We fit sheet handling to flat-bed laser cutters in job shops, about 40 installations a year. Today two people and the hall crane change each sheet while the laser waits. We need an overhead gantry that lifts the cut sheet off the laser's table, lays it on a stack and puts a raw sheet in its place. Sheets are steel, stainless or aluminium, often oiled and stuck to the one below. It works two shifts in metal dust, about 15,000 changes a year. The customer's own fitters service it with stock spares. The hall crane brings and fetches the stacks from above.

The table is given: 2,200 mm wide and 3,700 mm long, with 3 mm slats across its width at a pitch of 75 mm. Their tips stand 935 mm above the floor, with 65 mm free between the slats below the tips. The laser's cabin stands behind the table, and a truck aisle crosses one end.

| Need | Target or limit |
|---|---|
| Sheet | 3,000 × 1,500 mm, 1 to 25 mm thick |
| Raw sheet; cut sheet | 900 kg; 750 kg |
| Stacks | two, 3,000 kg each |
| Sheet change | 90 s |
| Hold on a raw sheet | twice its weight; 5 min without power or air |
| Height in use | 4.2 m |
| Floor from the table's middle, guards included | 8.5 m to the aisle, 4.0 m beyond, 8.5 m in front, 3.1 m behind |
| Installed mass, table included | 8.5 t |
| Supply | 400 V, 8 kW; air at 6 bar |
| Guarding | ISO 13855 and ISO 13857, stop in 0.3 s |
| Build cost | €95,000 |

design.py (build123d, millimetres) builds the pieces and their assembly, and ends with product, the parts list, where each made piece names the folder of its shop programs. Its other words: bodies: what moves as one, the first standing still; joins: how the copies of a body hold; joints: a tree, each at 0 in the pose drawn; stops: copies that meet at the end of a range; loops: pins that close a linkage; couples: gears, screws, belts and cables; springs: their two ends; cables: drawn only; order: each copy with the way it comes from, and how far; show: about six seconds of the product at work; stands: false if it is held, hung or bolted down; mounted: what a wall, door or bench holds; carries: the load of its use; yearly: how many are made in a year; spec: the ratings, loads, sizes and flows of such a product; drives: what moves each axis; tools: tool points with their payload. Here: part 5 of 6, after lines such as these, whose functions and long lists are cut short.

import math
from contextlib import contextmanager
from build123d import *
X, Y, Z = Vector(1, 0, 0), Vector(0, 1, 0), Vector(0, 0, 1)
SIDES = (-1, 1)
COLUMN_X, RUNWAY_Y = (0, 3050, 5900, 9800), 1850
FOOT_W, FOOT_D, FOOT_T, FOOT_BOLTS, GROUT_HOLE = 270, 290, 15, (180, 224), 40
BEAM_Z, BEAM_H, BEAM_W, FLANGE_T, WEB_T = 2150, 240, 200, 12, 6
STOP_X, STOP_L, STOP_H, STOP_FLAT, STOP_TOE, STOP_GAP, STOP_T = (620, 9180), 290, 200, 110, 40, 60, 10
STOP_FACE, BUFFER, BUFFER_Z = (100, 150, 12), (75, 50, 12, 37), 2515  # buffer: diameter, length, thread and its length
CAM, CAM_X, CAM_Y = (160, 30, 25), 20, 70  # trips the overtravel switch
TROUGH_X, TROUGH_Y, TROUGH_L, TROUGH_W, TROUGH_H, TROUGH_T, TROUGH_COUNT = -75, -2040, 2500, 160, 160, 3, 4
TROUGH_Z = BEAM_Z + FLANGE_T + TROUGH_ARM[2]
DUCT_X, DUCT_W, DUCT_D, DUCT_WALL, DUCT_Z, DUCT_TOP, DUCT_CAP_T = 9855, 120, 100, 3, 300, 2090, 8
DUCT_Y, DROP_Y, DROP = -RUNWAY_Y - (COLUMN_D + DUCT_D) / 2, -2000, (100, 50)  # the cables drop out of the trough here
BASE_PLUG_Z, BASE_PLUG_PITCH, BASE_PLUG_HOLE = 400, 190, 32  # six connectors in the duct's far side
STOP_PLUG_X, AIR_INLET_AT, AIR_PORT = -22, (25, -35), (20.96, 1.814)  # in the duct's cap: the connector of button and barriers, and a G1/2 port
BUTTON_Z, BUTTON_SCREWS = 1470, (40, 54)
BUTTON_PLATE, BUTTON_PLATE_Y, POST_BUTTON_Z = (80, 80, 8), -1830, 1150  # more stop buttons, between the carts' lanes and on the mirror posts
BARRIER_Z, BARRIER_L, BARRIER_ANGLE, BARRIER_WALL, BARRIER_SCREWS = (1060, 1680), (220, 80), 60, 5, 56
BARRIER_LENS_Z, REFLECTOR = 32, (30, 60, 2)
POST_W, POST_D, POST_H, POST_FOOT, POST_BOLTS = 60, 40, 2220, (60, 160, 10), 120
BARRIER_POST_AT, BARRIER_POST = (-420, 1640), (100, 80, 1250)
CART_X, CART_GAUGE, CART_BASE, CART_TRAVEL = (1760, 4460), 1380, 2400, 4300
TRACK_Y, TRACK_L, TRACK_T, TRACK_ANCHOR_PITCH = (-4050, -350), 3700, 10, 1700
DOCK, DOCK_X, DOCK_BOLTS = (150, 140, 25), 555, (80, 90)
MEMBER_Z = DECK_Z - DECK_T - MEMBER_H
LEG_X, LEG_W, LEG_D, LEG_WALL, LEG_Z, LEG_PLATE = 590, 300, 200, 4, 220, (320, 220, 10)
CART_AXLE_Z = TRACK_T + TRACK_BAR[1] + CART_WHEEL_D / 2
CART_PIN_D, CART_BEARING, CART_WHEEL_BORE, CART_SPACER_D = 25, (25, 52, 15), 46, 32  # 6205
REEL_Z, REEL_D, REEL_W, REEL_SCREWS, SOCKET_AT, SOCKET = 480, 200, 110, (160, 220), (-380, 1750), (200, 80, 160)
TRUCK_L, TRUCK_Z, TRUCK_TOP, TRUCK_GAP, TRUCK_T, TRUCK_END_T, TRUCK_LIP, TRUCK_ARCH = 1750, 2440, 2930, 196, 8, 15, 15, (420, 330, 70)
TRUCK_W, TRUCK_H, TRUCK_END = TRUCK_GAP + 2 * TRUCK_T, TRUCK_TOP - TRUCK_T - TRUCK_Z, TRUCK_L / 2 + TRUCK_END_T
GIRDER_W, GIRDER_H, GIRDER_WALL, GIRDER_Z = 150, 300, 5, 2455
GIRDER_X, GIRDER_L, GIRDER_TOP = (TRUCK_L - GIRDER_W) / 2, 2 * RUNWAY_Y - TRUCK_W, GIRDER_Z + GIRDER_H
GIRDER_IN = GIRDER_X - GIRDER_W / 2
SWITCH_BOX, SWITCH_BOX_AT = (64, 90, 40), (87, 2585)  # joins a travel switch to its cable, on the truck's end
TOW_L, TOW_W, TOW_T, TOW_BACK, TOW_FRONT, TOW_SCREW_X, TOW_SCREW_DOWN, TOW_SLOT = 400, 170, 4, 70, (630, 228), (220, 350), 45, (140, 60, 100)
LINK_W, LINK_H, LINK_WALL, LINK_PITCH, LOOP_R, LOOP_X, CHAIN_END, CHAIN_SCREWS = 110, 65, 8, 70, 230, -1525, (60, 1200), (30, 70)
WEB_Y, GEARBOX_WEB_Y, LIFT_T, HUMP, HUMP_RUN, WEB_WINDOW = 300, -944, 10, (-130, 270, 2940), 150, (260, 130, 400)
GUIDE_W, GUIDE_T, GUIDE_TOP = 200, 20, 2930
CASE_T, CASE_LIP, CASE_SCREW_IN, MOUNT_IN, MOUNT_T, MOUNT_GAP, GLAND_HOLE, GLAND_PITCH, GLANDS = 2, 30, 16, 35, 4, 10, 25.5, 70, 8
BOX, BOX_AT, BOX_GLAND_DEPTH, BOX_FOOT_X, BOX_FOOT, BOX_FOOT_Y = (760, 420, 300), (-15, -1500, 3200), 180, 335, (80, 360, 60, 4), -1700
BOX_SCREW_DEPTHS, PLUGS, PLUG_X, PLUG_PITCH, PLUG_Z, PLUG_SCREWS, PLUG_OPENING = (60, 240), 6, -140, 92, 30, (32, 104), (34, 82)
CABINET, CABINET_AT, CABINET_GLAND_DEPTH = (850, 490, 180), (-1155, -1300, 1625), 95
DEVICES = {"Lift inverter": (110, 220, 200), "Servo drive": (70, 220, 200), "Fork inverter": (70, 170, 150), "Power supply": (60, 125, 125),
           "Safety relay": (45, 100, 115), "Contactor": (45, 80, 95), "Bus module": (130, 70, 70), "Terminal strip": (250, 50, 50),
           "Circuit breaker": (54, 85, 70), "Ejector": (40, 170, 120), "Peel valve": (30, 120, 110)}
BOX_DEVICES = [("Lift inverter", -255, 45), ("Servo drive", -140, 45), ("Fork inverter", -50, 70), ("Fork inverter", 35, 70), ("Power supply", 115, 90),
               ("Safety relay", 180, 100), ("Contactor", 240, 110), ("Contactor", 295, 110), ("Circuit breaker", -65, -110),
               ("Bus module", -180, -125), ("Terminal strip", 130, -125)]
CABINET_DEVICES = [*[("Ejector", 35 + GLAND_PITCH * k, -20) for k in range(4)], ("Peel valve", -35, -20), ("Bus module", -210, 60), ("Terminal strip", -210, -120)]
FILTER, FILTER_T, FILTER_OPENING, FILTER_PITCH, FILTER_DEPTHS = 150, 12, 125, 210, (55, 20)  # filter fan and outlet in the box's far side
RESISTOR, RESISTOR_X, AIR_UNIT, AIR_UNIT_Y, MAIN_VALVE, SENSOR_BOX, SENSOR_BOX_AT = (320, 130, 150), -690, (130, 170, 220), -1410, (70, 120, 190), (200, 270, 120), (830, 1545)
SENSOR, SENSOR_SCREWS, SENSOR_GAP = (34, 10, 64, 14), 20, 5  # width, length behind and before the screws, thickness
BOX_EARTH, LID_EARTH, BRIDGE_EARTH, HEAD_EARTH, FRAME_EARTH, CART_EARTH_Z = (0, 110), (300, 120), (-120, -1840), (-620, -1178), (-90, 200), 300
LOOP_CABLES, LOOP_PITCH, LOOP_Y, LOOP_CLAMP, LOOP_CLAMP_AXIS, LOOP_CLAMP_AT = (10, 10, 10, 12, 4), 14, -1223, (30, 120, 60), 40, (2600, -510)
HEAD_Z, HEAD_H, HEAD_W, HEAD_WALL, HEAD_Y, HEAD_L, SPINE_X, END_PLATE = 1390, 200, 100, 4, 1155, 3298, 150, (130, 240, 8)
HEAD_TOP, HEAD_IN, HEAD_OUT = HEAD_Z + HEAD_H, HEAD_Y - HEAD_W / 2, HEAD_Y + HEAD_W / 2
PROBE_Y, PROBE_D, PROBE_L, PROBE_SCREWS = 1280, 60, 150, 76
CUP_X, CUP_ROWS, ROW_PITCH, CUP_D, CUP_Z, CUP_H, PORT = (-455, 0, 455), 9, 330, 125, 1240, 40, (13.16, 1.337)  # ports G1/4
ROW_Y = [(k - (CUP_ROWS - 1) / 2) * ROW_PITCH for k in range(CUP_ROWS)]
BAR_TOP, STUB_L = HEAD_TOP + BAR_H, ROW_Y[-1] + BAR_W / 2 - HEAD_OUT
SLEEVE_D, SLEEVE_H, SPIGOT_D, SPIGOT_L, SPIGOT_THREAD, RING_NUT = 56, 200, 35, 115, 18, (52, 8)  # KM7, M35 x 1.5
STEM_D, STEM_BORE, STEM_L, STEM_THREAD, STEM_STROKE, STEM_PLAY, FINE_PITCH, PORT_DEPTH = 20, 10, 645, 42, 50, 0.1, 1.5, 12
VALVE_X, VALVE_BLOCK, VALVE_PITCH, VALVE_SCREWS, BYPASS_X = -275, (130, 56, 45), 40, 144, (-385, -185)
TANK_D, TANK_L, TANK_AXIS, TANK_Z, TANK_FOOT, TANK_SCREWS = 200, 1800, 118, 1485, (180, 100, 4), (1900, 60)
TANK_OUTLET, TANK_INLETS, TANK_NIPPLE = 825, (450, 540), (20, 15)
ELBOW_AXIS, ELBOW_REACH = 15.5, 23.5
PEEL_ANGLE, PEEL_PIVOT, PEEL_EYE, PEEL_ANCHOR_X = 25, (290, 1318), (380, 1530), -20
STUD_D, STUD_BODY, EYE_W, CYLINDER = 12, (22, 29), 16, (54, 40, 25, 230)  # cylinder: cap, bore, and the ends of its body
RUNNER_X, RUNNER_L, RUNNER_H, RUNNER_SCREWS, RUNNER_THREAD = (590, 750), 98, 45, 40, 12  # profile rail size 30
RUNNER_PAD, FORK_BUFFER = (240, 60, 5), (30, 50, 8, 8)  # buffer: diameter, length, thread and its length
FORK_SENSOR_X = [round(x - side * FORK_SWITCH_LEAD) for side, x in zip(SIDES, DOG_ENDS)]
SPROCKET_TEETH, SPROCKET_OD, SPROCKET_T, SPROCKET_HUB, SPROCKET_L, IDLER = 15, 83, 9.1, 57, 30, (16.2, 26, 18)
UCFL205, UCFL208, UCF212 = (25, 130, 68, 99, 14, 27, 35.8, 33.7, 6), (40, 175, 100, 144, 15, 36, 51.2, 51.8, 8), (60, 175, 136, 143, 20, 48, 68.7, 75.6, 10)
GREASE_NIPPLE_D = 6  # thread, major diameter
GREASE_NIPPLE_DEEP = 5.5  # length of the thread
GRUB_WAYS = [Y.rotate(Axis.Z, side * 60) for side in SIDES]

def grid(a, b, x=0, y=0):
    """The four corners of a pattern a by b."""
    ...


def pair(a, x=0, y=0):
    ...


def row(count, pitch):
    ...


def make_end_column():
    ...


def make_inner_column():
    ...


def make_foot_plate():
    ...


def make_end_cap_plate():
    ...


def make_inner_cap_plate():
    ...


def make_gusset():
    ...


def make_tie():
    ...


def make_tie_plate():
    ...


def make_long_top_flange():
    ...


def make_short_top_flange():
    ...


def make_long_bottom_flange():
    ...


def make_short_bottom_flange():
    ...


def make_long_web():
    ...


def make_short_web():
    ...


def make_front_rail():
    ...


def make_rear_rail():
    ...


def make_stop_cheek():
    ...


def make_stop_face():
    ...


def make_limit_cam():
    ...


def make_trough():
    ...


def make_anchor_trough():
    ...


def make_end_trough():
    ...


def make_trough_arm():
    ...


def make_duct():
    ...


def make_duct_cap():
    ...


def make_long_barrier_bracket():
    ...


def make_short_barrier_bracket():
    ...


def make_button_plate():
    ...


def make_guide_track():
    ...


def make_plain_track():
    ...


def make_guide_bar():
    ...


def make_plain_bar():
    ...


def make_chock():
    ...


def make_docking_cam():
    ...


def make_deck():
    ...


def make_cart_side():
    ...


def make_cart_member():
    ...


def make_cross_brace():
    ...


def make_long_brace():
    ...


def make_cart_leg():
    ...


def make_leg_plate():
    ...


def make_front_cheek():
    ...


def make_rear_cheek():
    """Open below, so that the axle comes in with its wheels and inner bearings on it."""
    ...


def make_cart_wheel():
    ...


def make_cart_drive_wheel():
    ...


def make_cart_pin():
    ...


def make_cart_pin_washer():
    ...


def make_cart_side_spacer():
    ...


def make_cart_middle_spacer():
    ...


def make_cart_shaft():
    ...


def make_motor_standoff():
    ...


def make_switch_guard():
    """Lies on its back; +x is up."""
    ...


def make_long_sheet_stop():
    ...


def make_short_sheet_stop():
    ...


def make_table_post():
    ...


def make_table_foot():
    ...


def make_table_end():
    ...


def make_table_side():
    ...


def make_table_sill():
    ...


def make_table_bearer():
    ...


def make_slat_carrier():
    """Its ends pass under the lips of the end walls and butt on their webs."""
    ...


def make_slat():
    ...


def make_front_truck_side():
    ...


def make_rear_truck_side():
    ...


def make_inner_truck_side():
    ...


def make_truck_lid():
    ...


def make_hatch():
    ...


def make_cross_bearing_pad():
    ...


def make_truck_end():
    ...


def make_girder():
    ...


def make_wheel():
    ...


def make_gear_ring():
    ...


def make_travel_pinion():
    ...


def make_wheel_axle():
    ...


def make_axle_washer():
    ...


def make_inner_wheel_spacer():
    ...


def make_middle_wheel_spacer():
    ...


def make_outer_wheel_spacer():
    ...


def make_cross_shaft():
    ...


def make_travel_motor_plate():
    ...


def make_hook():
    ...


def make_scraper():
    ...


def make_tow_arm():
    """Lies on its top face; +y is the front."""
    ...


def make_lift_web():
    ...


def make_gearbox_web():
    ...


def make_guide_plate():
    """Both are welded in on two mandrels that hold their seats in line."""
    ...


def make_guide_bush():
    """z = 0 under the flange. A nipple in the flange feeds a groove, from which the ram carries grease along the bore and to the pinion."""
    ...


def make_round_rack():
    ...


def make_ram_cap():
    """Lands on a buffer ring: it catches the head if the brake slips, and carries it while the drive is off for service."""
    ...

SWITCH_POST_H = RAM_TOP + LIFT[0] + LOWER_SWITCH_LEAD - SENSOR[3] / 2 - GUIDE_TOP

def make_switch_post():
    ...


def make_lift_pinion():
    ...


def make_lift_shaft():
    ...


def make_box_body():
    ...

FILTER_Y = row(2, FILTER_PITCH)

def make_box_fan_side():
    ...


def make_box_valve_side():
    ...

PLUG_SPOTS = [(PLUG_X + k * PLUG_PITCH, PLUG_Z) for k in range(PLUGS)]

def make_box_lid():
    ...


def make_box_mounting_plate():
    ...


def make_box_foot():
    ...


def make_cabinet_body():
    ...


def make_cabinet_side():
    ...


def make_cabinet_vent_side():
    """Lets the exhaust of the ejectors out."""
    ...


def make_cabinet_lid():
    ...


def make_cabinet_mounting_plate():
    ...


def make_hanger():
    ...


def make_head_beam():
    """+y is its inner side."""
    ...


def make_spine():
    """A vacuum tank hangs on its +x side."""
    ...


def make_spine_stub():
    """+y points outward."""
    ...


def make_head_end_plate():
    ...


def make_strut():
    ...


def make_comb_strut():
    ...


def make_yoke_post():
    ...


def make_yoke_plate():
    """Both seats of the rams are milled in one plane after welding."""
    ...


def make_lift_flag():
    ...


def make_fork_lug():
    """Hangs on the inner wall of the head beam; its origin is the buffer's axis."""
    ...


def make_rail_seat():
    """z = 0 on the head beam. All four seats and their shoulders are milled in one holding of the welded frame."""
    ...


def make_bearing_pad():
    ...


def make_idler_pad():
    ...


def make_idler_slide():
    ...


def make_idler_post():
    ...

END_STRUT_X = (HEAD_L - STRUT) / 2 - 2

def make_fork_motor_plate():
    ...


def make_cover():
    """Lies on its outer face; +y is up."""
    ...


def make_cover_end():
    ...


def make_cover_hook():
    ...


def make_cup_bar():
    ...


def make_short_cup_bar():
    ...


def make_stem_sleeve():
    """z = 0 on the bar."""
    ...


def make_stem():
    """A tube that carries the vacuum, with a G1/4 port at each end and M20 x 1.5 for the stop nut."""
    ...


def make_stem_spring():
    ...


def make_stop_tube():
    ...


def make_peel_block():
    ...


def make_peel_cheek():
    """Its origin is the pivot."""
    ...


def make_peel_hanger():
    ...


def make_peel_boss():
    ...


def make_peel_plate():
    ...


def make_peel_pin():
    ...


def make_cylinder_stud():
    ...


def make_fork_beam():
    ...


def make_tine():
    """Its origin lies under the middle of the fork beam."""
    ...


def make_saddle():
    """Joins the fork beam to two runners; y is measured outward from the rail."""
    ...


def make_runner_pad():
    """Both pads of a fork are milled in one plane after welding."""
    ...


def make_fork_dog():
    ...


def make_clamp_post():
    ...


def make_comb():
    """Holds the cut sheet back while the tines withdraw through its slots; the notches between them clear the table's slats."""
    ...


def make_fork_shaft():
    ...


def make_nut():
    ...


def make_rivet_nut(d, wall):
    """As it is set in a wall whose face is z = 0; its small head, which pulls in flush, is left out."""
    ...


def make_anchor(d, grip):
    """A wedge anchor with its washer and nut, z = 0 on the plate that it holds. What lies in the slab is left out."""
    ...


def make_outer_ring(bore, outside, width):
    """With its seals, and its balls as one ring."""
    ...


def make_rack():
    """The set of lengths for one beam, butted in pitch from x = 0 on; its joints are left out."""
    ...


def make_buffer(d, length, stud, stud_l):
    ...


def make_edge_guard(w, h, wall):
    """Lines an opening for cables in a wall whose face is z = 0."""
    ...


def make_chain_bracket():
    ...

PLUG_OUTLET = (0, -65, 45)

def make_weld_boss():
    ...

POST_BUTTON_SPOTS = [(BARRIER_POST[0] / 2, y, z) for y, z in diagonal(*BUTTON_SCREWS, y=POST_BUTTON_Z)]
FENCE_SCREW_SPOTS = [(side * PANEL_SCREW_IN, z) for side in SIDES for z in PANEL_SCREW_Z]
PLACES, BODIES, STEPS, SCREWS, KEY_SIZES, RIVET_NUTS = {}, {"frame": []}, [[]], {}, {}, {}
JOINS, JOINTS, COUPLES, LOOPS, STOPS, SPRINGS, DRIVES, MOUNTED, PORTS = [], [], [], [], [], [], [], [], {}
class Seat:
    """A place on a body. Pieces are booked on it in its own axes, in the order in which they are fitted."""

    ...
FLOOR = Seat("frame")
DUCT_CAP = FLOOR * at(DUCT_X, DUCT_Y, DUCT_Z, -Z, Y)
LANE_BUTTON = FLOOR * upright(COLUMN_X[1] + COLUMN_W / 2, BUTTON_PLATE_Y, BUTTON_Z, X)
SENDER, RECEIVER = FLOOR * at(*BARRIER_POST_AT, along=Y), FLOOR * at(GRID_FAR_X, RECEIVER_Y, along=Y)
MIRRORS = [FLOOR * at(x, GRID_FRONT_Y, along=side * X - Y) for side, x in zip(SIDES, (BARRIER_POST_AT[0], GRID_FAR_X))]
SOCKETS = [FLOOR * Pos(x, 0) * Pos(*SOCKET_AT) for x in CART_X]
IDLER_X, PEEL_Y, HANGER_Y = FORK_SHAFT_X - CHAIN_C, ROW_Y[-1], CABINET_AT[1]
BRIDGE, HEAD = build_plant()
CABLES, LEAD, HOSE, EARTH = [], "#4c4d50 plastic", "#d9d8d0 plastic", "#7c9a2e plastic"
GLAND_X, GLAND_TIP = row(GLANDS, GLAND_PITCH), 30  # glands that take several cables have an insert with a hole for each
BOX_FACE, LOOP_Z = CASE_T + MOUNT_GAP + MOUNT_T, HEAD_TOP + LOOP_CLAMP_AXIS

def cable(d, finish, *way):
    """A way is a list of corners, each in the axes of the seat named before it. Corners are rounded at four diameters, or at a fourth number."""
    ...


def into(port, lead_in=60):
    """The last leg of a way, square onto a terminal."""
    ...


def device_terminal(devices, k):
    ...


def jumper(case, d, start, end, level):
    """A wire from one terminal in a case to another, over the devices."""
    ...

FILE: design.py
def lay_supply():
    """Six cables and the air hose lie side by side from the base connectors and the air coupling to the control box."""
    box, (_, strip_x, strip_y) = PORTS["box"], BOX_DEVICES[-1]
    bend, floor, slot_x = LOOP_R - LINK_H / 2, TROUGH_Z + TROUGH_T + LINK_H / 2, TOW_SLOT[0]
    for k, (d, lane) in enumerate(zip((12, 12, 8, 8, 8, 8, 8), (-33, -19, -7, 3, 13, 23, 33))):
        x, y, crest = DUCT_X + lane, TROUGH_Y + lane, TROUGH_Z + 100 + lane
        if k == 0:
            start = DUCT_CAP, (*AIR_INLET_AT, -12), (*AIR_INLET_AT, -80), FLOOR, (x, DUCT_Y, DUCT_Z + 250)
        else:
            start = PORTS[f"base connector {k}"], (0, 0, 0), (0, 0, lane - DUCT_W / 2), FLOOR
        run = (*start, (x, DUCT_Y, DUCT_TOP - 250), (x, DROP_Y, DUCT_TOP - 50), (x, DROP_Y, crest), (x - 200, y, crest),
               (x - 600, y, floor - 20), (STOP_X[1] - TRUCK_L, y, floor - 20), (STOP_X[1] - TRUCK_L - 200, y, floor),
               BRIDGE, (LOOP_X - bend, y, floor, bend), (LOOP_X - bend, y, floor + 2 * bend, bend), (slot_x, y, floor + 2 * bend), (slot_x, y, TRUCK_TOP - 150), (slot_x - 10, y, TRUCK_TOP + 10))
        if k == 0:
            valve = (BOX_AT[0] - BOX[0] / 2 - MAIN_VALVE[2] / 4, BOX_AT[1] - (BOX[2] - CASE_T + MAIN_VALVE[0]) / 2, BOX_AT[2])
            cable(d, HOSE, *run, (slot_x - 250, -RUNWAY_Y - 90, TRUCK_TOP + 25), (valve[0], -RUNWAY_Y - 30, TRUCK_TOP + 60), (valve[0], -RUNWAY_Y + 60, valve[2]), valve)
            continue
        plug = box * Pos(*PLUG_SPOTS[k - 1], BOX[2])
        cable(d, LEAD, *run, plug, (0, PLUG_OUTLET[1] - 90, PLUG_OUTLET[2]), PLUG_OUTLET)
        # Behind the lid each cable runs to the hinges and along them, so that it only twists as the lid swings open
        x, y, hinge_x, back, level = PLUG_SPOTS[k - 1][0], PLUG_Z + 49 - 14 * k, BOX[0] / 2 - 10 * k, strip_y - 50 + 10 * k, BOX[2] - 42
        cable(min(d, 10), LEAD, box, (x, y, BOX[2]), (x, y, level), (hinge_x, y, level), (hinge_x, back, level), (strip_x - 130 + 14 * k, back, level),
              (strip_x - 130 + 14 * k, strip_y - 12, BOX_FACE + DEVICES["Terminal strip"][2]))
    for k in range(len(BOX_DEVICES) - 1):
        jumper(box, 5, (strip_x - 112 + 22 * k, strip_y + 15, BOX_FACE + DEVICES["Terminal strip"][2]), device_terminal(BOX_DEVICES, k), BOX[2] - 65)
    fan = (BOX[0] / 2 - FILTER_DEPTHS[0], FILTER_Y[0], (BOX[2] - CASE_T) / 2)
    cable(4, LEAD, box, (strip_x + 100, FILTER_Y[0], BOX_FACE + DEVICES["Terminal strip"][2]), (strip_x + 100, *fan[1:]), fan)
    foot = (DUCT_Y + STOP_PLUG_X, DUCT_Z - DUCT_CAP_T)
    cable(6, LEAD, PORTS["duct button"], (0, 0, 0), (0, 0, -DUCT_D / 2 - STOP_PLUG_X), FLOOR, (DUCT_X, *foot))
    for k in range(len(BARRIER_Z)):
        x, y, z, down = COLUMN_X[2] - 80 + 10 * k, -RUNWAY_Y - BEAM_W / 2 - 3, BEAM_Z + 9 - 6 * k, DUCT_X - 10 - 8 * k
        cable(5, LEAD, PORTS[f"barrier {k}"], (-21, 0, BARRIER_LENS_Z), (x - COLUMN_X[2], 0, BARRIER_LENS_Z), FLOOR, (x, y, z), (down, y, z),
              (down, y, DUCT_Z + 80), (down, foot[0], DUCT_Z + 30), (down, *foot))
    # The other stop buttons, the light grid and the floor sockets reach the floor cabinet through conduits in the slab
    for name, z in (("lane button", BUTTON_Z), ("post button 0", POST_BUTTON_Z), ("post button 1", POST_BUTTON_Z)):
        cable(6, LEAD, PORTS[name], (0, -34, 20), (0, -90, 20), (0, -160, 4), (0, 150 - z, 4), (0, 70 - z, 20), (0, -z, 20))
    for post in (SENDER, RECEIVER):
        cable(6, LEAD, post, (BARRIER_POST[0] / 2, 0, 90), (BARRIER_POST[0], 0, 90), (BARRIER_POST[0], 0, 0))
    for socket in SOCKETS:
        for d, y in ((10, -15), (6, 15)):  # from the cart's inverter, and from the safety relay to the contactors' coils
            cable(d, LEAD, socket, (SOCKET[0] / 2, y, 90), (SOCKET[0] / 2 + 50, y, 90), (SOCKET[0] / 2 + 50, y, 0))
    cable(4, EARTH, PORTS["base connector 1"], PLUG_OUTLET, (0, FRAME_EARTH[1] - BASE_PLUG_Z, PLUG_OUTLET[2]), *into("frame earth", 38))
    strip_z = BOX_FACE + DEVICES["Terminal strip"][2]
    cable(4, EARTH, box, (strip_x - 118, strip_y - 18, strip_z), (strip_x - 118, strip_y - 18, BOX_EARTH[1]), *into("box earth", 25))
    cable(4, EARTH, box, (strip_x - 108, strip_y - 18, strip_z), (strip_x - 108, strip_y - 18, BOX[2] - 80), *into("lid earth", 40))


def from_box(gland, device, z, offset=0):
    """From the underside of a device in the control box, or the front of a shallow one, out through a gland, and down to the height z."""
    name, x, y = BOX_DEVICES[device]
    w, h, depth = DEVICES[name]
    at_gland = (GLAND_X[gland] + offset, -BOX[1] / 2 + 40, BOX_GLAND_DEPTH)
    if depth + BOX_FACE < BOX_GLAND_DEPTH - 50:
        x = min(max(at_gland[0], x - w / 2 + 5), x + w / 2 - 5)
        start = (x, y + 2, BOX_FACE + depth), (x, y + 2, BOX_GLAND_DEPTH), at_gland
    else:
        x, level = min(max(at_gland[0], x - 25), x + 25), min(BOX_GLAND_DEPTH, depth - 15)
        start = (x, y - h / 2, level), (x, y - h / 2 - 25, level), at_gland
    return PORTS["box"], *start, (at_gland[0], z - BOX_AT[2], BOX_GLAND_DEPTH), BRIDGE


def lay_bridge():
    y, low = BOX_AT[1] - BOX_GLAND_DEPTH, TRUCK_TOP - 50
    x, motor_y, motor_z = PORTS["lift motor"].point()
    cable(14, LEAD, *from_box(0, 0, low), (BOX_AT[0] + GLAND_X[0], motor_y, low), (BOX_AT[0] + GLAND_X[0], motor_y, motor_z), *into("lift motor"))
    x, motor_y, motor_z = PORTS["travel motor"].point()
    cable(12, LEAD, *from_box(1, 1, low - 40), (BOX_AT[0] + GLAND_X[1], y + 120, low - 40), (GIRDER_X + 40, y + 120, low - 40), (GIRDER_X + 40, y + 400, GIRDER_TOP + 7),
          (GIRDER_X + 40, motor_y, GIRDER_TOP + 7), (GIRDER_X + 40, motor_y, motor_z), *into("travel motor", 40))
    end, z = RESISTOR_X + RESISTOR[0] / 2, TRUCK_TOP + 25
    cable(4, EARTH, *from_box(2, -1, low + 15, 6.5), (BRIDGE_EARTH[0], y - 35, low + 15), (BRIDGE_EARTH[0], y - 35, z), *into("bridge earth", 13))
    cable(10, LEAD, *from_box(2, 0, low + 25, -2), (end + 70, y - 25, low + 25), (end + 70, y - 25, z + 40), (end + 70, -RUNWAY_Y + 40, z), (end, -RUNWAY_Y + 40, z))
    for side in SIDES:
        x, lead_y, (bottom, top) = side * (TRUCK_END + SENSOR[3] / 2), CAM_Y - RUNWAY_Y - 4, [z for z, _ in pair(SWITCH_BOX[1], SWITCH_BOX_AT[1])]
        cable(5, LEAD, *from_box(6, -1, low - 10, 5 * side), (x, y + 25, low - 10), (x, lead_y, low - 80), (x, lead_y, top))
        cable(5, LEAD, BRIDGE, (x, lead_y, bottom), *into(f"travel switch {side}", 15))
    z = GIRDER_Z - SENSOR[3] / 2
    cable(5, LEAD, *from_box(6, -1, z), (GUIDE_W, y + 200, z), (GUIDE_W, 0, z), *into("upper lift switch"))
    z = GUIDE_TOP + SWITCH_POST_H + SENSOR[3] / 2
    cable(5, LEAD, *from_box(6, -1, low - 25, 0), (-GUIDE_W, y + 200, low - 25), (-GUIDE_W, -WEB_Y, low - 25), (-GUIDE_W, -80, z), *into("lower lift switch"))
    valve_x, valve_y = BOX_AT[0] - BOX[0] / 2 - MAIN_VALVE[2] / 4, BOX_AT[1] - (BOX[2] - CASE_T) / 2
    cable(9, LEAD, *from_box(7, -1, low + 40), (valve_x + 200, valve_y + 20, low + 40), (valve_x, valve_y + 20, low + 40), (valve_x, valve_y + 20, BOX_AT[2] - MAIN_VALVE[1] / 2))
    y, z = AIR_UNIT_Y - AIR_UNIT[1] / 2, GIRDER_TOP + 0.7 * AIR_UNIT[2]
    cable(12, HOSE, BRIDGE, (valve_x, valve_y + MAIN_VALVE[0] / 2, BOX_AT[2]), (valve_x, y - 60, BOX_AT[2]), (-GIRDER_X, y - 60, BOX_AT[2] - 100, 90), (-GIRDER_X, y - 60, z), (-GIRDER_X, y, z))


def loop_y(lane):
    return LOOP_Y - row(len(LOOP_CABLES), LOOP_PITCH)[lane]


def hanging_loop(lane):
    """From the left girder down to the front head beam, with slack for the lift."""
    y, near, far = loop_y(lane), LOOP_CLAMP_AXIS - GIRDER_IN, -200
    return BRIDGE, (near, y, GIRDER_TOP + 45), (near, y, GIRDER_Z - 100, 100), (far, y, GIRDER_Z - 160, 280), HEAD, (far, y, LOOP_Z, 150), (near, y, LOOP_Z)


def cabinet_gland(gland, height, offset=0):
    """A point over a gland of the valve cabinet, in the head's axes."""
    return CABINET_AT[0] + GLAND_X[gland] + offset, CABINET_AT[1] - CABINET_GLAND_DEPTH, CABINET_AT[2] + CABINET[1] / 2 + GLAND_TIP + height


def from_cabinet(gland, device, height, offset=0):
    """From the top of a device in the valve cabinet, and out through the gland over it."""
    name, _, y = CABINET_DEVICES[device]
    x, (_, h, depth) = GLAND_X[gland] + offset, DEVICES[name]
    start = [(x, y + h / 2, CABINET_GLAND_DEPTH)] if depth > CABINET_GLAND_DEPTH else [(x, y + h / 2, depth), (x, y + h, depth), (x, y + 3 * h / 2 + 40, CABINET_GLAND_DEPTH)]
    return PORTS["cabinet"], *start, HEAD, cabinet_gland(gland, height, offset)


def lay_head():
    case, top, beam_top = PORTS["cabinet"], GIRDER_TOP + 45, HEAD_TOP + 14
    for lane, (word, side, gland, device) in enumerate((("right", 1, 4, 3), ("left", -1, 3, 2))):
        y, motor_y = loop_y(lane), PORTS[f"{word} fork motor"].point()[1]
        cable(10, LEAD, *from_box(gland, device, top), (BOX_AT[0] + GLAND_X[gland], y, top), *hanging_loop(lane), (-GIRDER_X + 40 - 80 * lane, y, LOOP_Z),
              (-GIRDER_X + 40 - 80 * lane, 7 - HEAD_Y, beam_top), (side * END_STRUT_X, 7 - HEAD_Y, beam_top), (side * END_STRUT_X, motor_y, beam_top), *into(f"{word} fork motor"))
    y, (x, _, z), (_, bus_x, bus_y) = loop_y(2), cabinet_gland(0, 70), CABINET_DEVICES[-2]
    cable(10, LEAD, *from_box(5, -1, top, -2), (BOX_AT[0] + GLAND_X[5], y, top), *hanging_loop(2), (x, y, LOOP_Z), (x, y, z), cabinet_gland(0, 70),
          case, (GLAND_X[0], bus_y + 100, CABINET_GLAND_DEPTH), (GLAND_X[0], bus_y + 50, 120), (GLAND_X[0], CABINET_DEVICES[-1][2], 120), (GLAND_X[0], CABINET_DEVICES[-1][2], 65))
    y, (x, _, z), outlet_z, (_, valve_x, valve_y) = loop_y(3), cabinet_gland(2, 70), GIRDER_TOP + 0.7 * AIR_UNIT[2], CABINET_DEVICES[4]
    cable(12, HOSE, BRIDGE, (-GIRDER_X, AIR_UNIT_Y + AIR_UNIT[1] / 2, outlet_z), (-GIRDER_X, y, outlet_z), (40 - GIRDER_IN, y, outlet_z), *hanging_loop(3), (x, y, LOOP_Z),
          (x, y, z), cabinet_gland(2, 70), case, (GLAND_X[2], valve_y, CABINET_GLAND_DEPTH), (valve_x - DEVICES["Peel valve"][0] / 2, valve_y, CABINET_GLAND_DEPTH))
    cable(4, EARTH, *from_box(5, -1, top - 12, 6.5), (BOX_AT[0] + GLAND_X[5], loop_y(4), top - 12), *hanging_loop(4), (HEAD_EARTH[0] - 80, loop_y(4), LOOP_Z + 30), *into("head earth", 55))
    air_users = sorted(CABINET_DEVICES[:5], key=lambda device: device[1])
    for (a, ax, y), (b, bx, _) in zip(air_users, air_users[1:]):
        cable(12, HOSE, case, (ax + DEVICES[a][0] / 2, y, 65), (bx - DEVICES[b][0] / 2, y, 65))
    for k in (0, 1, 2, 3, 4, 6):
        jumper(case, 4, (bus_x + 50 - 12 * k, bus_y - 5, BOX_FACE + DEVICES["Bus module"][2]), device_terminal(CABINET_DEVICES, k), CABINET[2] - 14 - 2 * k)

    gallery, port = BAR_TOP + VALVE_BLOCK[2] / 2, VALVE_BLOCK[1] / 2 + 12
    front, lane_x = ROW_Y[0] - 140, CUP_X[0] - 100
    nipple = lambda side, along: (side * (SPINE_X + HEAD_W / 2 + TANK_AXIS), side * along, TANK_Z + TANK_D / 2 + TANK_NIPPLE[1])
    low = HEAD_TOP + 70
    for k, inlet in enumerate(sorted(nipple(side, along) for side in SIDES for along in TANK_INLETS)):
        x, y, height = lane_x - 18 * k, inlet[1], 125 - 18 * k
        cable(14, LEAD, *from_cabinet(4 + k, k, height), (x, front, cabinet_gland(0, height)[2]), (x, front, gallery), (x, y, gallery), (x + 120, y, low), (*inlet[:2], low), inlet)
    outlet, x = nipple(-1, TANK_OUTLET), BYPASS_X[0] - 20
    cable(14, LEAD, HEAD, outlet, (*outlet[:2], low), (x, outlet[1] - 40, gallery - 10), (x, ROW_Y[1], gallery), (x, front, gallery), (VALVE_X, front, gallery), (VALVE_X, ROW_Y[0] - port, gallery))
    outlet, y = nipple(1, TANK_OUTLET), ROW_Y[-2] + 140
    cable(14, LEAD, HEAD, outlet, (*outlet[:2], gallery), (outlet[0], y, gallery), (VALVE_X, y, gallery), (VALVE_X, ROW_Y[-2] + port, gallery))
    for k, y in enumerate(ROW_Y[1:-1]):  # from each block past the next to the one after it
        half = [(VALVE_X, ROW_PITCH - port), (VALVE_X, ROW_PITCH - 120), (BYPASS_X[k % 2], 70)]
        cable(14, LEAD, HEAD, *[(x, y - along, gallery) for x, along in half], *[(x, y + along, gallery) for x, along in half[::-1]])
    for before, y in zip(ROW_Y, ROW_Y[1:]):
        cable(6, LEAD, HEAD, (VALVE_X - 50, before + VALVE_BLOCK[1] / 2, gallery + 15), (VALVE_X - 50, y - VALVE_BLOCK[1] / 2, gallery + 15))
    cable(6, LEAD, *from_cabinet(1, 5, 165, -5), (VALVE_X - 50, ROW_Y[0] - 110, cabinet_gland(1, 165)[2]), (VALVE_X - 50, ROW_Y[0] - 110, gallery + 15),
          (VALVE_X - 50, ROW_Y[0] - VALVE_BLOCK[1] / 2, gallery + 15))
    for r, y in enumerate(ROW_Y):
        for k, (outlet, x) in enumerate(zip(row(len(CUP_X), VALVE_PITCH), CUP_X)):
            start, z = (VALVE_X + outlet, y - VALVE_BLOCK[1] / 4), BAR_TOP + (220, 220, 150)[k]
            cable(8, HOSE, HEAD, (*start, BAR_TOP + VALVE_BLOCK[2] + 14), (*start, z), (start[0] + math.copysign(70, x - VALVE_X), y - 80, z),
                  PORTS[f"stem {len(CUP_X) * r + k + 1}"], (80, 0, ELBOW_AXIS), (ELBOW_REACH, 0, ELBOW_AXIS))
    cap, _, start, end = CYLINDER
    for k, (d, finish, source, along, face) in enumerate(((6, HOSE, (3, 4, 150, -4), start + 15, cap), (6, HOSE, (3, 4, 142, 4), end - 15, cap), (4, LEAD, (1, 5, 172, 0), (start + end) / 2, cap - 6))):
        x, y = lane_x - 72 - 8 * k, PORTS["cylinder"].point()[1] + 8 * k
        cable(d, finish, *from_cabinet(*source), (x, front, cabinet_gland(0, source[2])[2]), (x, front, gallery), (x, y, gallery), (PEEL_ANCHOR_X + along, y, gallery),
              PORTS["cylinder"], (along, -cap / 2 - 40, 0), (along, -face / 2, 0))

    box_x, box_z = SENSOR_BOX_AT
    x, _, z = cabinet_gland(1, 50, 5)
    cable(6, LEAD, *from_cabinet(1, 5, 50, 5), (x, HANGER_Y + 60, z), (x, HANGER_Y + 60, HEAD_TOP + 70), (box_x - 85, HANGER_Y + 60, HEAD_TOP + 70), (box_x - 85, HANGER_Y, HEAD_TOP + 70))
    for k, x in enumerate(sorted(side * x for side in SIDES for x in FORK_SENSOR_X)):
        y, z, socket = -HEAD_IN - 12 - 6 * k, HEAD_TOP + 4, box_x + (-70, -58, -46, 60)[k]
        cable(4, LEAD, PORTS[f"fork switch {x}"], (0, 0, 0), HEAD, (x, SENSOR[3] / 2 - HEAD_IN, z + 16), (x + math.copysign(50, socket - x), y, z), (socket, y, z),
              (socket, y - 40, z + 35), (socket, HANGER_Y, z + 35))
    y, z = HANGER_Y - 0.8 * SENSOR_BOX[2], HEAD_Z - 15
    cable(5, LEAD, HEAD, (-SPINE_X, -PROBE_Y - PROBE_D / 2, HEAD_Z - 50), (-SPINE_X, y, HEAD_Z - 50), (0, y, z), (box_x, y, z), (box_x, y, box_z - SENSOR_BOX[1] / 2))


def lay_cart(name, x):
    reel, cart = PORTS[f"{name} reel"], Seat(name, Pos(x, 0))
    hub_x, behind = LEG_W / 2 - LEG_X + REEL_W, CART_BASE / 2 + LEG_D
    cable(10, LEAD, reel, (0.25 * REEL_D, -0.35 * REEL_D, 60), FLOOR * Pos(x, 0), (SOCKET_AT[0], SOCKET_AT[1] - 100, 50), (SOCKET_AT[0], SOCKET_AT[1] - SOCKET[1] / 2, 50))
    motor = Vector(PORTS[f"{name} motor"].point()) - Vector(x, 0)
    cable(10, LEAD, cart, (hub_x, CART_BASE / 2, REEL_Z), (hub_x + 50, CART_BASE / 2, REEL_Z), (hub_x + 50, behind, REEL_Z), (motor.X, behind, REEL_Z), (motor.X, behind, motor.Z), *into(f"{name} motor", 30))
    cable(4, EARTH, cart, (hub_x, CART_BASE / 2, REEL_Z - 30), (hub_x + 20, CART_BASE / 2, REEL_Z - 30), *into(f"{name} earth", REEL_W + 8))
    inside, z = LEG_X - LEG_W / 2 - 30, MEMBER_Z - 16
    cable(5, LEAD, PORTS[f"{name} switch"], (0, 0, 0), (0, 0, 60), cart, (inside, -CART_BASE / 2, CART_AXLE_Z + 50), (inside, -CART_BASE / 2, z), (inside, CART_BASE / 2, z),
          (hub_x + 30, CART_BASE / 2, z), (hub_x + 30, CART_BASE / 2, REEL_Z + 30), (hub_x, CART_BASE / 2, REEL_Z + 30))


lay_supply()
lay_bridge()
lay_head()
for number, cart_x in enumerate(CART_X, 1):
    lay_cart(f"cart {number}", cart_x)

# ================================================================ the list of pieces

S235, S355, DC01, DX51, C45 = "mild steel S235", "structural steel S355", "steel DC01", "galvanised steel DX51D", "steel C45"
ALLOY, FREE_CUTTING, ALUMINIUM, BRONZE = "alloy steel 42CrMo4", "free-cutting steel 11SMnPb30", "aluminium 6061-T6", "phosphor bronze"
WHITE, RED, BLUE, GREY, DARK = "#e6e4e8 paint", "#ee4218 paint", "#2c2a52 paint", "#808285 paint", "#3a3b3e paint"
ZINC, BLACK, PLASTIC = "zinc steel", "blackened steel", "black plastic"
PITCH = {4: 0.7, 5: 0.8, 6: 1, 8: 1.25, 10: 1.5}


def made(material, finish, *names):
    return {name: {"folder": name.lower().replace(" ", "_"), "material": material, "finish": finish} for name in names}


def bought(name, material, finish, grams, *threads, **more):
    return {"bought": name, "material": material, "finish": finish, "grams": grams, **({"threads": list(threads)} if threads else {}), **more}


def thread(male, d, pitch, start, way, length):
    return {"male": male, "d": d, "pitch": pitch, "from": [round(v, 3) for v in start], "to": [round(v, 3) for v in Vector(start) + way * length]}


def bearing_unit(name, unit, grams):
    bore, height, top, rim, grub = unit[0], *unit[5:]
    grubs = [thread(False, grub, PITCH[grub], way * rim / 2 + Z * (height + top) / 2, -way, (rim - bore) / 2) for way in GRUB_WAYS]
    return {f"{name} housing": bought(f"flanged bearing unit {name}", "cast iron", DARK, round(0.8 * grams)),
            f"{name} ring": bought(f"flanged bearing unit {name}", "steel", "steel", round(0.2 * grams), *grubs)}


def gearmotor(name, rating, finish, grams, output_grams):
    return {name: bought(rating, "cast iron", finish, grams), f"{name} output": bought(rating, "steel", "steel", output_grams)}


ORIGIN = (0, 0, 0)
PEEL_CYLINDER = "air cylinder ISO 15552, bore 40, stroke 100, 6 bar, with restrictors and two reed switches"
STOP_STATION = "emergency stop station, two contacts, 24 V 3 A"
IDLER_UNIT = "idler sprocket 10B-1, 15 teeth, on a sealed ball bearing"

PIECES = {
    **made(S235, WHITE, "Foot plate", "End column", "Inner column", "End cap plate", "Inner cap plate", "Gusset", "Tie", "Tie plate", "Long bottom flange",
           "Short bottom flange", "Long web", "Short web", "Long top flange", "Short top flange", "Stop cheek", "Stop face", "Limit cam", "Trough arm",
           "Duct", "Duct cap", "Long barrier bracket", "Short barrier bracket", "Button plate"),
    **made(DC01, WHITE, "Trough", "Anchor trough", "End trough"),
    **made(C45, "#4a4642 steel", "Front rail", "Rear rail"),
    **made(S235, "#4a4642 steel", "Guide track", "Plain track", "Guide bar", "Plain bar", "Chock", "Docking cam", "Slat"),
    **made(S235, BLUE, "Table foot", "Table post", "Table end", "Table side", "Table sill", "Table bearer", "Slat carrier", "Cart member", "Cart side", "Leg plate", "Cart leg",
           "Front cheek", "Rear cheek", "Cross brace", "Long brace", "Deck"),
    **made(S235, ZINC, "Long sheet stop", "Short sheet stop", "Cart pin washer", "Axle washer", "Stop tube", "Ram cap", "Switch guard"),
    **made(S235, RED, "Girder", "Lift web", "Gearbox web", "Guide plate", "Travel motor plate", "Inner truck side", "Front truck side", "Rear truck side",
           "Truck end", "Truck lid", "Box foot", "Hook", "Cross bearing pad", "Hatch", "Switch post", "Cover hook"),
    **made(DC01, RED, "Cover", "Cover end"),
    **made(ALLOY, BLACK, "Wheel"),
    **made(ALLOY, "steel", "Round rack"),
    **made(C45, BLACK, "Cart wheel", "Cart drive wheel", "Gear ring", "Travel pinion", "Lift pinion", "Wheel axle", "Cart pin"),
    **made(C45, "steel", "Cart shaft", "Cross shaft", "Lift shaft", "Fork shaft"),
    **made(FREE_CUTTING, ZINC, "Cart side spacer", "Cart middle spacer", "Inner wheel spacer", "Middle wheel spacer", "Outer wheel spacer", "Motor standoff",
           "Peel pin", "Stem"),
    **made(BRONZE, "bronze", "Guide bush", "Scraper"),
    **made(DC01, GREY, "Box body", "Box fan side", "Box valve side", "Box lid", "Cabinet body", "Cabinet side", "Cabinet vent side", "Cabinet lid"),
    **made(S235, GREY, "Tow arm"),
    **made(DX51, ZINC, "Box mounting plate", "Cabinet mounting plate"),
    **made(S235, DARK, "Spine", "Head beam", "Spine stub", "Strut", "Fork motor plate", "Head end plate", "Rail seat", "Bearing pad", "Idler post", "Yoke post",
           "Yoke plate", "Hanger", "Peel hanger", "Peel boss", "Peel plate", "Cylinder stud", "Peel block", "Peel cheek", "Fork beam", "Clamp post",
           "Idler pad", "Idler slide", "Fork lug", "Lift flag", "Comb strut", "Runner pad", "Fork dog"),
    **made(S355, DARK, "Saddle", "Comb"),
    **made(S355, BLACK, "Tine"),
    **made(ALUMINIUM, "aluminium", "Cup bar", "Short cup bar", "Stem sleeve"),
    **made("spring steel", ZINC, "Stem spring"),
    **{piece: {"bought": name} for piece, name in SCREWS.items()},
    **{piece: {"bought": name, "material": "steel C45", "finish": "steel"} for piece, name in KEY_SIZES.items()},
    **{piece: {"bought": f"blind rivet nut M{d}, small head, grip {wall}", "material": "steel", "finish": ZINC, "set": True,
               "threads": [thread(False, d, PITCH[d], -wall * Z, -Z, 1.25 * d)]} for piece, (d, wall) in RIVET_NUTS.items()},
    "Washer M8": {"bought": "wide washer ISO 7093 for M8", "material": "steel", "finish": ZINC},
    "Washer M12": {"bought": "ISO7089 12"},
    "Nut M16": {"bought": "ISO4032 M16"},
    "Dowel": {"bought": "ISO2338 8x30"},
    "Grease nipple": bought("grease nipple M6, DIN 71412 B, 45 degrees", "zinc steel", ZINC, 6.1, thread(True, GREASE_NIPPLE_D, 1, -GREASE_NIPPLE_DEEP * Z, Z, GREASE_NIPPLE_DEEP)),
    "Hinge pin": bought("pin half of a weld-on bullet hinge 12 x 60", "steel", GREY, 32),
    "Hinge socket": bought("socket half of a weld-on bullet hinge 12 x 60", "steel", GREY, 19),
    "Pin clip": {"bought": "DIN6799 12"},
    "Stud clip": {"bought": "DIN6799 9"},
    "Bearing 6205 inner ring": bought("ball bearing 6205-2RS", "steel", "steel", 40),
    "Bearing 6205 outer ring": bought("ball bearing 6205-2RS", "steel", "steel", 90),
    "Bearing 6208 inner ring": bought("ball bearing 6208-2RS", "steel", "steel", 110),
    "Bearing 6208 outer ring": bought("ball bearing 6208-2RS", "steel", "steel", 260),
    **bearing_unit("UCFL205", UCFL205, 640),
    **bearing_unit("UCFL208", UCFL208, 1550),
    **bearing_unit("UCF212", UCF212, 4100),
    **gearmotor("Travel gearmotor", "geared servo motor 400 V 1.5 kW 3000 rpm, bevel gearbox 50:1, holding brake, absolute encoder", GREY, 24000, 1500),
    **gearmotor("Lift gearmotor", "geared motor 400 V 4 kW 1450 rpm, bevel gearbox 68:1, spring brake, absolute encoder", GREY, 110000, 5000),
    **gearmotor("Fork gearmotor", "geared motor 400 V 0.75 kW 1400 rpm, bevel gearbox 30:1, spring brake, encoder", GREY, 20000, 800),
    **gearmotor("Cart gearmotor", "geared motor 400 V 0.55 kW 1400 rpm, bevel gearbox 70:1, spring brake, encoder", RED, 26000, 1300),
    "Anchor M16": {"bought": "wedge anchor M16 x 140 with washer and nut", "material": "steel", "finish": ZINC},
    "Anchor M10": {"bought": "wedge anchor M10 x 90 with washer and nut", "material": "steel", "finish": ZINC},
    "Long anchor M10": {"bought": "wedge anchor M10 x 105 with washer and nut", "material": "steel", "finish": ZINC},
    "Rack": bought("set of four matched racks, module 4, 39 x 39, 160 teeth each, induction hardened and drilled", "steel", BLACK, 84000),
    "Buffer": bought("rubber buffer 75 x 50 with a stud M12", "rubber", "black rubber", 360, thread(True, BUFFER[2], 1.75, ORIGIN, -Z, BUFFER[3])),
    "Fork buffer": bought("rubber buffer 30 x 50 with a stud M8", "rubber", "black rubber", 55, thread(True, FORK_BUFFER[2], 1.25, ORIGIN, -Z, FORK_BUFFER[3])),
    "Lift buffer": bought("polyurethane buffer ring 130 x 102 x 58, 90 Shore A", "rubber", "black rubber", 360),
    "Guide rail": bought("profile rail, size 30, 1160 long", "steel", "steel", 5400),
    "Runner": bought("sealed ball runner block, size 30", "steel", "steel", 880, *[thread(False, 8, 1.25, (x, y, RUNNER_H), -Z, RUNNER_THREAD) for x, y in grid(RUNNER_SCREWS, RUNNER_SCREWS)]),
    "Sprocket": bought("sprocket 10B-1, 15 teeth, bore 25 with keyway", "steel", BLACK, 560, thread(False, 6, 1, (SPROCKET_HUB / 2, 0, SPROCKET_L / 2), -X, 12.7)),
    "Idler": bought(IDLER_UNIT, "steel", BLACK, 290),
    "Idler ring": bought(IDLER_UNIT, "steel", "steel", 50),
    "Chain": bought("roller chain 10B-1, pitch 15.875, 140 links", "steel", BLACK, 2100),
    "Attachment link": bought("attachment link K2 for roller chain 10B-1", "steel", BLACK, 30),
    "Loop clamp": bought("row clamp for five cables on a weld plate", "steel", DARK, 350),
    "Trough edge guard": bought("edge guard for an opening 100 x 50", "rubber", "black rubber", 8),
    "Tow edge guard": bought("edge guard for an opening 100 x 60", "rubber", "black rubber", 10),
    "Energy chain": bought("energy chain 65 x 110, radius 200, 5 m", "PA6-GF30", PLASTIC, 11000,
                           *[thread(False, 6, 1, (CHAIN_SCREWS[0] - LOOP_X, y, 2 * LOOP_R), -Z, 10) for y, _ in pair(CHAIN_SCREWS[1])]),
    "Chain bracket": bought("end bracket for the energy chain", "PA6-GF30", PLASTIC, 50),
    "Cup": bought("flat vacuum cup 125, polyurethane lip on an aluminium plate, G1/4", "aluminium", "black rubber", 260, thread(True, *PORT, ORIGIN, Z, 9.5)),
    "Peel cup": bought("bellows vacuum cup 125, polyurethane on an aluminium plate, G1/4", "aluminium", "black rubber", 280, thread(True, *PORT, ORIGIN, Z, 9.5)),
    "Vacuum tank": bought("vacuum tank 50 l with feet and three nipples for hose 14", "aluminium", DARK, 11000),
    "Air coupling": bought("bulkhead coupling G1/2, quick plug to push-in hose 12", "brass", "nickel", 90, thread(True, *AIR_PORT, ORIGIN, -Z, DUCT_CAP_T)),
    "Elbow": bought("push-in elbow G1/4 for hose 8", "brass", "nickel", 25, thread(True, *PORT, ORIGIN, -Z, 7)),
    "Stop nut": bought("self-locking nut M20 x 1.5", "steel", ZINC, 65, thread(False, STEM_D, FINE_PITCH, ORIGIN, Z, 24)),
    "Ring nut": bought("slotted ring nut KM7, M35 x 1.5", "steel", BLACK, 55, thread(False, SPIGOT_D, FINE_PITCH, ORIGIN, Z, RING_NUT[1])),
    "Valve block": bought("block of three bistable 3/2 vacuum valves, each with a flow check valve, and a fieldbus node, 24 V 3 x 2 W in pulses", "aluminium", DARK, 900),
    "Cylinder barrel": bought(PEEL_CYLINDER, "aluminium", "aluminium", 1000),
    "Cylinder rod": bought(PEEL_CYLINDER, "steel", "chrome", 400),
    "Peel bush": bought("sintered bronze bush 16 x 22 x 16", "sintered bronze", "bronze", 20),
    "Lift inverter": bought("frequency inverter 400 V 5.5 kW 13 A with safe torque off and brake output", "ABS", DARK, 3200),

    "Servo drive": bought("servo drive 400 V 4 A, 12 A peak, with safe torque off and brake output", "ABS", DARK, 2400),
    "Fork inverter": bought("frequency inverter 400 V 0.75 kW 2.4 A with safe torque off and brake output", "ABS", DARK, 1400),
    "Power supply": bought("power supply 400 V to 24 V 10 A with fuses", "aluminium", "aluminium", 900),
    "Safety relay": bought("two-channel safety relay 24 V with four safety outputs and a restart interlock", "ABS", "yellow plastic", 300),
    "Contactor": bought("contactor 400 V 25 A, coil 24 V", "ABS", "grey plastic", 450),
    "Circuit breaker": bought("three-pole circuit breaker 400 V C10", "ABS", "grey plastic", 380),
    "Bus module": bought("fieldbus module 24 V, 16 inputs and 32 outputs", "ABS", "grey plastic", 350),
    "Terminal strip": bought("terminal strip 400 V 32 A with earth terminals", "PA6", "grey plastic", 500),
    "Ejector": bought("vacuum ejector -85 kPa with check valve, air valve, filter and pressure switch, 24 V", "aluminium", "aluminium", 900),
    "Peel valve": bought("5/2 solenoid valve G1/4 with a proportional pressure regulator, 24 V 4 W", "aluminium", "aluminium", 400),
    "Brake resistor": bought("brake resistor 47 ohm 1 kW in a guard, with thermostat", "steel", GREY, 4500),
    "Air unit": bought("filter regulator with mist separator and gauge, G1/2, 10 bar", "aluminium", GREY, 2600),
    "Main valve": bought("lockable soft-start and exhaust valve G1/2, 24 V", "aluminium", GREY, 1300),
    "Sensor box": bought("fieldbus input box 24 V, 16 channels", "aluminium", GREY, 2800),
    "Switch box": bought("terminal box 24 V, four terminals", "ABS", PLASTIC, 120),
    "Proximity switch": bought("proximity switch 24 V, range 10", "PBT-GF30", PLASTIC, 70),
    "Thickness probe": bought("double-sheet probe 24 V in a sprung holder, stroke 50", "steel", "steel", 1200),
    "Light barrier": bought("retro-reflective safety light barrier 24 V, range 6 m", "ABS", DARK, 200),
    "Barrier post": bought("column with the sender or the receiver of a three-beam safety light grid 24 V, range 70 m", "aluminium", DARK, 9000),
    "Mirror post": bought("mirror column for a three-beam safety light grid", "aluminium", DARK, 8000, *[thread(False, 4, PITCH[4], spot, -X, 10) for spot in POST_BUTTON_SPOTS]),
    "Reflector": bought("self-adhesive reflector 30 x 60", "acrylic", "white plastic", 5),
    "Stop station": bought(STOP_STATION, "ABS", "yellow plastic", 170),
    "Stop button": bought(STOP_STATION, "ABS", "red plastic", 40),
    "Connector": bought("heavy-duty connector, size 16, keyed and latched, 500 V 35 A", "aluminium", "#b4b6b8 paint", 450),
    "Gland": bought("cable gland M25 x 1.5", "PA6", "grey plastic", 20, thread(True, 25, FINE_PITCH, ORIGIN, -Z, 8)),
    "Blanking plug": bought("blanking plug M25 x 1.5", "PA6", PLASTIC, 6, thread(True, 25, FINE_PITCH, ORIGIN, -Z, 8)),
    "Gland nut": bought("lock nut M25 x 1.5", "brass", "nickel", 7, thread(False, 25, FINE_PITCH, ORIGIN, Z, 3.5)),
    "Weld boss": bought("weld boss M5, 20 x 10", "steel", GREY, 23, thread(False, 5, 0.8, Z * MOUNT_GAP, -Z, MOUNT_GAP)),
    "Weld nut": bought("tab weld nut M5, 25 x 16", "steel", GREY, 6, thread(False, 5, 0.8, ORIGIN, Z, 4.5)),
    "Filter fan": bought("filter fan 24 V 5 W, 60 m3/h, for a cut-out 125 x 125", "ABS", "grey plastic", 500),
    "Outlet filter": bought("outlet filter for a cut-out 125 x 125", "ABS", "grey plastic", 160),
    "Cable reel": bought("spring cable reel with slip rings, 8 m, 400 V 10 A", "steel", DARK, 7000),
    "Floor socket": bought("floor junction box 400 V 16 A with two safety contactors in series, coils 24 V", "aluminium", GREY, 2600),
    "Fence post": bought("guard fence post 60 x 40 x 2220", "steel", DARK, 7700, *[thread(False, 6, 1, (x, -POST_D / 2, z), Y, 14) for x, z in FENCE_SCREW_SPOTS]),
    "Fence panel": bought("welded mesh guard panel 1200 x 2200", "steel", DARK, 15200),
    "Pallet": bought("sheet pallet", "pine", "pine", 17000, prop=True),
    "Sheet stack": {"bought": "stack of steel sheet 3000 x 1500", "material": "steel", "finish": "#55585c steel", "prop": True},
}


def copies(piece, shape):
    return [place * shape for place in PLACES[piece]]


if __name__ == "__main__":
    assembly = Compound(children=[
        *copies("Foot plate", make_foot_plate()),  # Foot plate
        *copies("End column", make_end_column()),  # End column
        *copies("End cap plate", make_end_cap_plate()),  # End cap plate
        *copies("Gusset", make_gusset()),  # Gusset
        *copies("Button plate", make_button_plate()),  # Button plate
        *copies("Inner column", make_inner_column()),  # Inner column
        *copies("Inner cap plate", make_inner_cap_plate()),  # Inner cap plate
        *copies("Long barrier bracket", make_long_barrier_bracket()),  # Long barrier bracket
        *copies("Short barrier bracket", make_short_barrier_bracket()),  # Short barrier bracket
        *copies("Duct", make_duct()),  # Duct
        *copies("Duct cap", make_duct_cap()),  # Duct cap
        *copies("Tie", make_tie()),  # Tie
        *copies("Tie plate", make_tie_plate()),  # Tie plate
        *copies("Long bottom flange", make_long_bottom_flange()),  # Long bottom flange
        *copies("Long web", make_long_web()),  # Long web
        *copies("Long top flange", make_long_top_flange()),  # Long top flange
        *copies("Stop cheek", make_stop_cheek()),  # Stop cheek
        *copies("Stop face", make_stop_face()),  # Stop face
        *copies("Limit cam", make_limit_cam()),  # Limit cam
        *copies("Trough arm", make_trough_arm()),  # Trough arm
        *copies("Short bottom flange", make_short_bottom_flange()),  # Short bottom flange
        *copies("Short web", make_short_web()),  # Short web
        *copies("Short top flange", make_short_top_flange()),  # Short top flange
        *copies("Front rail", make_front_rail()),  # Front rail
        *copies("Rear rail", make_rear_rail()),  # Rear rail
        *copies("Trough", make_trough()),  # Trough
        *copies("Anchor trough", make_anchor_trough()),  # Anchor trough
        *copies("End trough", make_end_trough()),  # End trough
        *copies("Guide track", make_guide_track()),  # Guide track
        *copies("Guide bar", make_guide_bar()),  # Guide bar
        *copies("Chock", make_chock()),  # Chock
        *copies("Plain track", make_plain_track()),  # Plain track
        *copies("Plain bar", make_plain_bar()),  # Plain bar
        *copies("Docking cam", make_docking_cam()),  # Docking cam
        *copies("Cart member", make_cart_member()),  # Cart member
        *copies("Cart side", make_cart_side()),  # Cart side
        *copies("Deck", make_deck()),  # Deck
        *copies("Leg plate", make_leg_plate()),  # Leg plate
        *copies("Switch guard", make_switch_guard()),  # Switch guard
        *copies("Cart leg", make_cart_leg()),  # Cart leg
        *copies("Front cheek", make_front_cheek()),  # Front cheek
        *copies("Rear cheek", make_rear_cheek()),  # Rear cheek
        *copies("Cross brace", make_cross_brace()),  # Cross brace
        *copies("Long brace", make_long_brace()),  # Long brace
        *copies("Cart wheel", make_cart_wheel()),  # Cart wheel
        *copies("Cart middle spacer", make_cart_middle_spacer()),  # Cart middle spacer
        *copies("Cart side spacer", make_cart_side_spacer()),  # Cart side spacer
        *copies("Cart pin", make_cart_pin()),  # Cart pin
        *copies("Cart pin washer", make_cart_pin_washer()),  # Cart pin washer
        *copies("Cart drive wheel", make_cart_drive_wheel()),  # Cart drive wheel
        *copies("Cart shaft", make_cart_shaft()),  # Cart shaft
        *copies("Motor standoff", make_motor_standoff()),  # Motor standoff
        *copies("Long sheet stop", make_long_sheet_stop()),  # Long sheet stop
        *copies("Short sheet stop", make_short_sheet_stop()),  # Short sheet stop
        *copies("Table foot", make_table_foot()),  # Table foot
        *copies("Table post", make_table_post()),  # Table post
        *copies("Table end", make_table_end()),  # Table end
        *copies("Slat carrier", make_slat_carrier()),  # Slat carrier
        *copies("Table sill", make_table_sill()),  # Table sill
        *copies("Table side", make_table_side()),  # Table side
        *copies("Table bearer", make_table_bearer()),  # Table bearer
        *copies("Slat", make_slat()),  # Slat
        *copies("Girder", make_girder()),  # Girder
        *copies("Lift web", make_lift_web()),  # Lift web
        *copies("Gearbox web", make_gearbox_web()),  # Gearbox web
        *copies("Guide plate", make_guide_plate()),  # Guide plate
        *copies("Switch post", make_switch_post()),  # Switch post
        *copies("Travel motor plate", make_travel_motor_plate()),  # Travel motor plate
        *copies("Inner truck side", make_inner_truck_side()),  # Inner truck side
        *copies("Front truck side", make_front_truck_side()),  # Front truck side
        *copies("Cross bearing pad", make_cross_bearing_pad()),  # Cross bearing pad
        *copies("Truck end", make_truck_end()),  # Truck end
        *copies("Truck lid", make_truck_lid()),  # Truck lid
        *copies("Box foot", make_box_foot()),  # Box foot
        *copies("Rear truck side", make_rear_truck_side()),  # Rear truck side
        *copies("Guide bush", make_guide_bush()),  # Guide bush
        *copies("Round rack", make_round_rack()),  # Round rack
        *copies("Ram cap", make_ram_cap()),  # Ram cap
        *copies("Lift pinion", make_lift_pinion()),  # Lift pinion
        *copies("Lift shaft", make_lift_shaft()),  # Lift shaft
        *copies("Travel pinion", make_travel_pinion()),  # Travel pinion
        *copies("Cross shaft", make_cross_shaft()),  # Cross shaft
        *copies("Wheel", make_wheel()),  # Wheel
        *copies("Middle wheel spacer", make_middle_wheel_spacer()),  # Middle wheel spacer
        *copies("Inner wheel spacer", make_inner_wheel_spacer()),  # Inner wheel spacer
        *copies("Outer wheel spacer", make_outer_wheel_spacer()),  # Outer wheel spacer
        *copies("Wheel axle", make_wheel_axle()),  # Wheel axle
        *copies("Axle washer", make_axle_washer()),  # Axle washer
        *copies("Gear ring", make_gear_ring()),  # Gear ring
        *copies("Hatch", make_hatch()),  # Hatch
        *copies("Scraper", make_scraper()),  # Scraper
        *copies("Box body", make_box_body()),  # Box body
        *copies("Box valve side", make_box_valve_side()),  # Box valve side
        *copies("Box fan side", make_box_fan_side()),  # Box fan side
        *copies("Box mounting plate", make_box_mounting_plate()),  # Box mounting plate
        *copies("Box lid", make_box_lid()),  # Box lid
        *copies("Spine", make_spine()),  # Spine
        *copies("Head beam", make_head_beam()),  # Head beam
        *copies("Spine stub", make_spine_stub()),  # Spine stub
        *copies("Strut", make_strut()),  # Strut
        *copies("Comb strut", make_comb_strut()),  # Comb strut
        *copies("Fork motor plate", make_fork_motor_plate()),  # Fork motor plate
        *copies("Head end plate", make_head_end_plate()),  # Head end plate
        *copies("Rail seat", make_rail_seat()),  # Rail seat
        *copies("Bearing pad", make_bearing_pad()),  # Bearing pad
        *copies("Idler pad", make_idler_pad()),  # Idler pad
        *copies("Fork lug", make_fork_lug()),  # Fork lug
        *copies("Yoke post", make_yoke_post()),  # Yoke post
        *copies("Yoke plate", make_yoke_plate()),  # Yoke plate
        *copies("Lift flag", make_lift_flag()),  # Lift flag
        *copies("Hanger", make_hanger()),  # Hanger
        *copies("Peel hanger", make_peel_hanger()),  # Peel hanger
        *copies("Peel boss", make_peel_boss()),  # Peel boss
        *copies("Peel plate", make_peel_plate()),  # Peel plate
        *copies("Cylinder stud", make_cylinder_stud()),  # Cylinder stud
        *copies("Peel block", make_peel_block()),  # Peel block
        *copies("Peel cheek", make_peel_cheek()),  # Peel cheek
        *copies("Peel pin", make_peel_pin()),  # Peel pin
        *copies("Cup bar", make_cup_bar()),  # Cup bar
        *copies("Stem sleeve", make_stem_sleeve()),  # Stem sleeve
        *copies("Stem", make_stem()),  # Stem
        *copies("Stop tube", make_stop_tube()),  # Stop tube
        *copies("Stem spring", make_stem_spring()),  # Stem spring
        *copies("Short cup bar", make_short_cup_bar()),  # Short cup bar
        *copies("Fork shaft", make_fork_shaft()),  # Fork shaft
        *copies("Idler slide", make_idler_slide()),  # Idler slide
        *copies("Idler post", make_idler_post()),  # Idler post
        *copies("Comb", make_comb()),  # Comb
        *copies("Fork beam", make_fork_beam()),  # Fork beam
        *copies("Saddle", make_saddle()),  # Saddle
        *copies("Clamp post", make_clamp_post()),  # Clamp post
        *copies("Runner pad", make_runner_pad()),  # Runner pad
        *copies("Fork dog", make_fork_dog()),  # Fork dog
        *copies("Tine", make_tine()),  # Tine
        *copies("Cabinet body", make_cabinet_body()),  # Cabinet body
        *copies("Cabinet side", make_cabinet_side()),  # Cabinet side
        *copies("Cabinet vent side", make_cabinet_vent_side()),  # Cabinet vent side
        *copies("Cabinet mounting plate", make_cabinet_mounting_plate()),  # Cabinet mounting plate
        *copies("Cabinet lid", make_cabinet_lid()),  # Cabinet lid
        *copies("Cover", make_cover()),  # Cover
        *copies("Cover end", make_cover_end()),  # Cover end
        *copies("Cover hook", make_cover_hook()),  # Cover hook
        *copies("Hook", make_hook()),  # Hook
        *copies("Tow arm", make_tow_arm()),  # Tow arm
        *copies("Anchor M16", make_anchor(16, FOOT_T)),  # Anchor M16
        *copies("Rivet nut M10 grip 5", make_rivet_nut(10, 5)),  # Rivet nut M10 grip 5
        *copies("Weld boss", make_weld_boss()),  # Weld boss
        *copies("Rivet nut M5 grip 3", make_rivet_nut(5, 3)),  # Rivet nut M5 grip 3
        *copies("Nut M16", make_nut()),  # Nut M16
        *copies("Rack", make_rack()),  # Rack
        *copies("Buffer", make_buffer(*BUFFER)),  # Buffer
        *copies("Trough edge guard", make_edge_guard(*DROP, TROUGH_T)),  # Trough edge guard
        *copies("Chain bracket", make_chain_bracket()),  # Chain bracket
        *copies("Anchor M10", make_anchor(10, TRACK_T)),  # Anchor M10
        *copies("Long anchor M10", make_anchor(10, DOCK[2])),  # Long anchor M10
        *copies("Bearing 6205 outer ring", make_outer_ring(*CART_BEARING)),  # Bearing 6205 outer ring
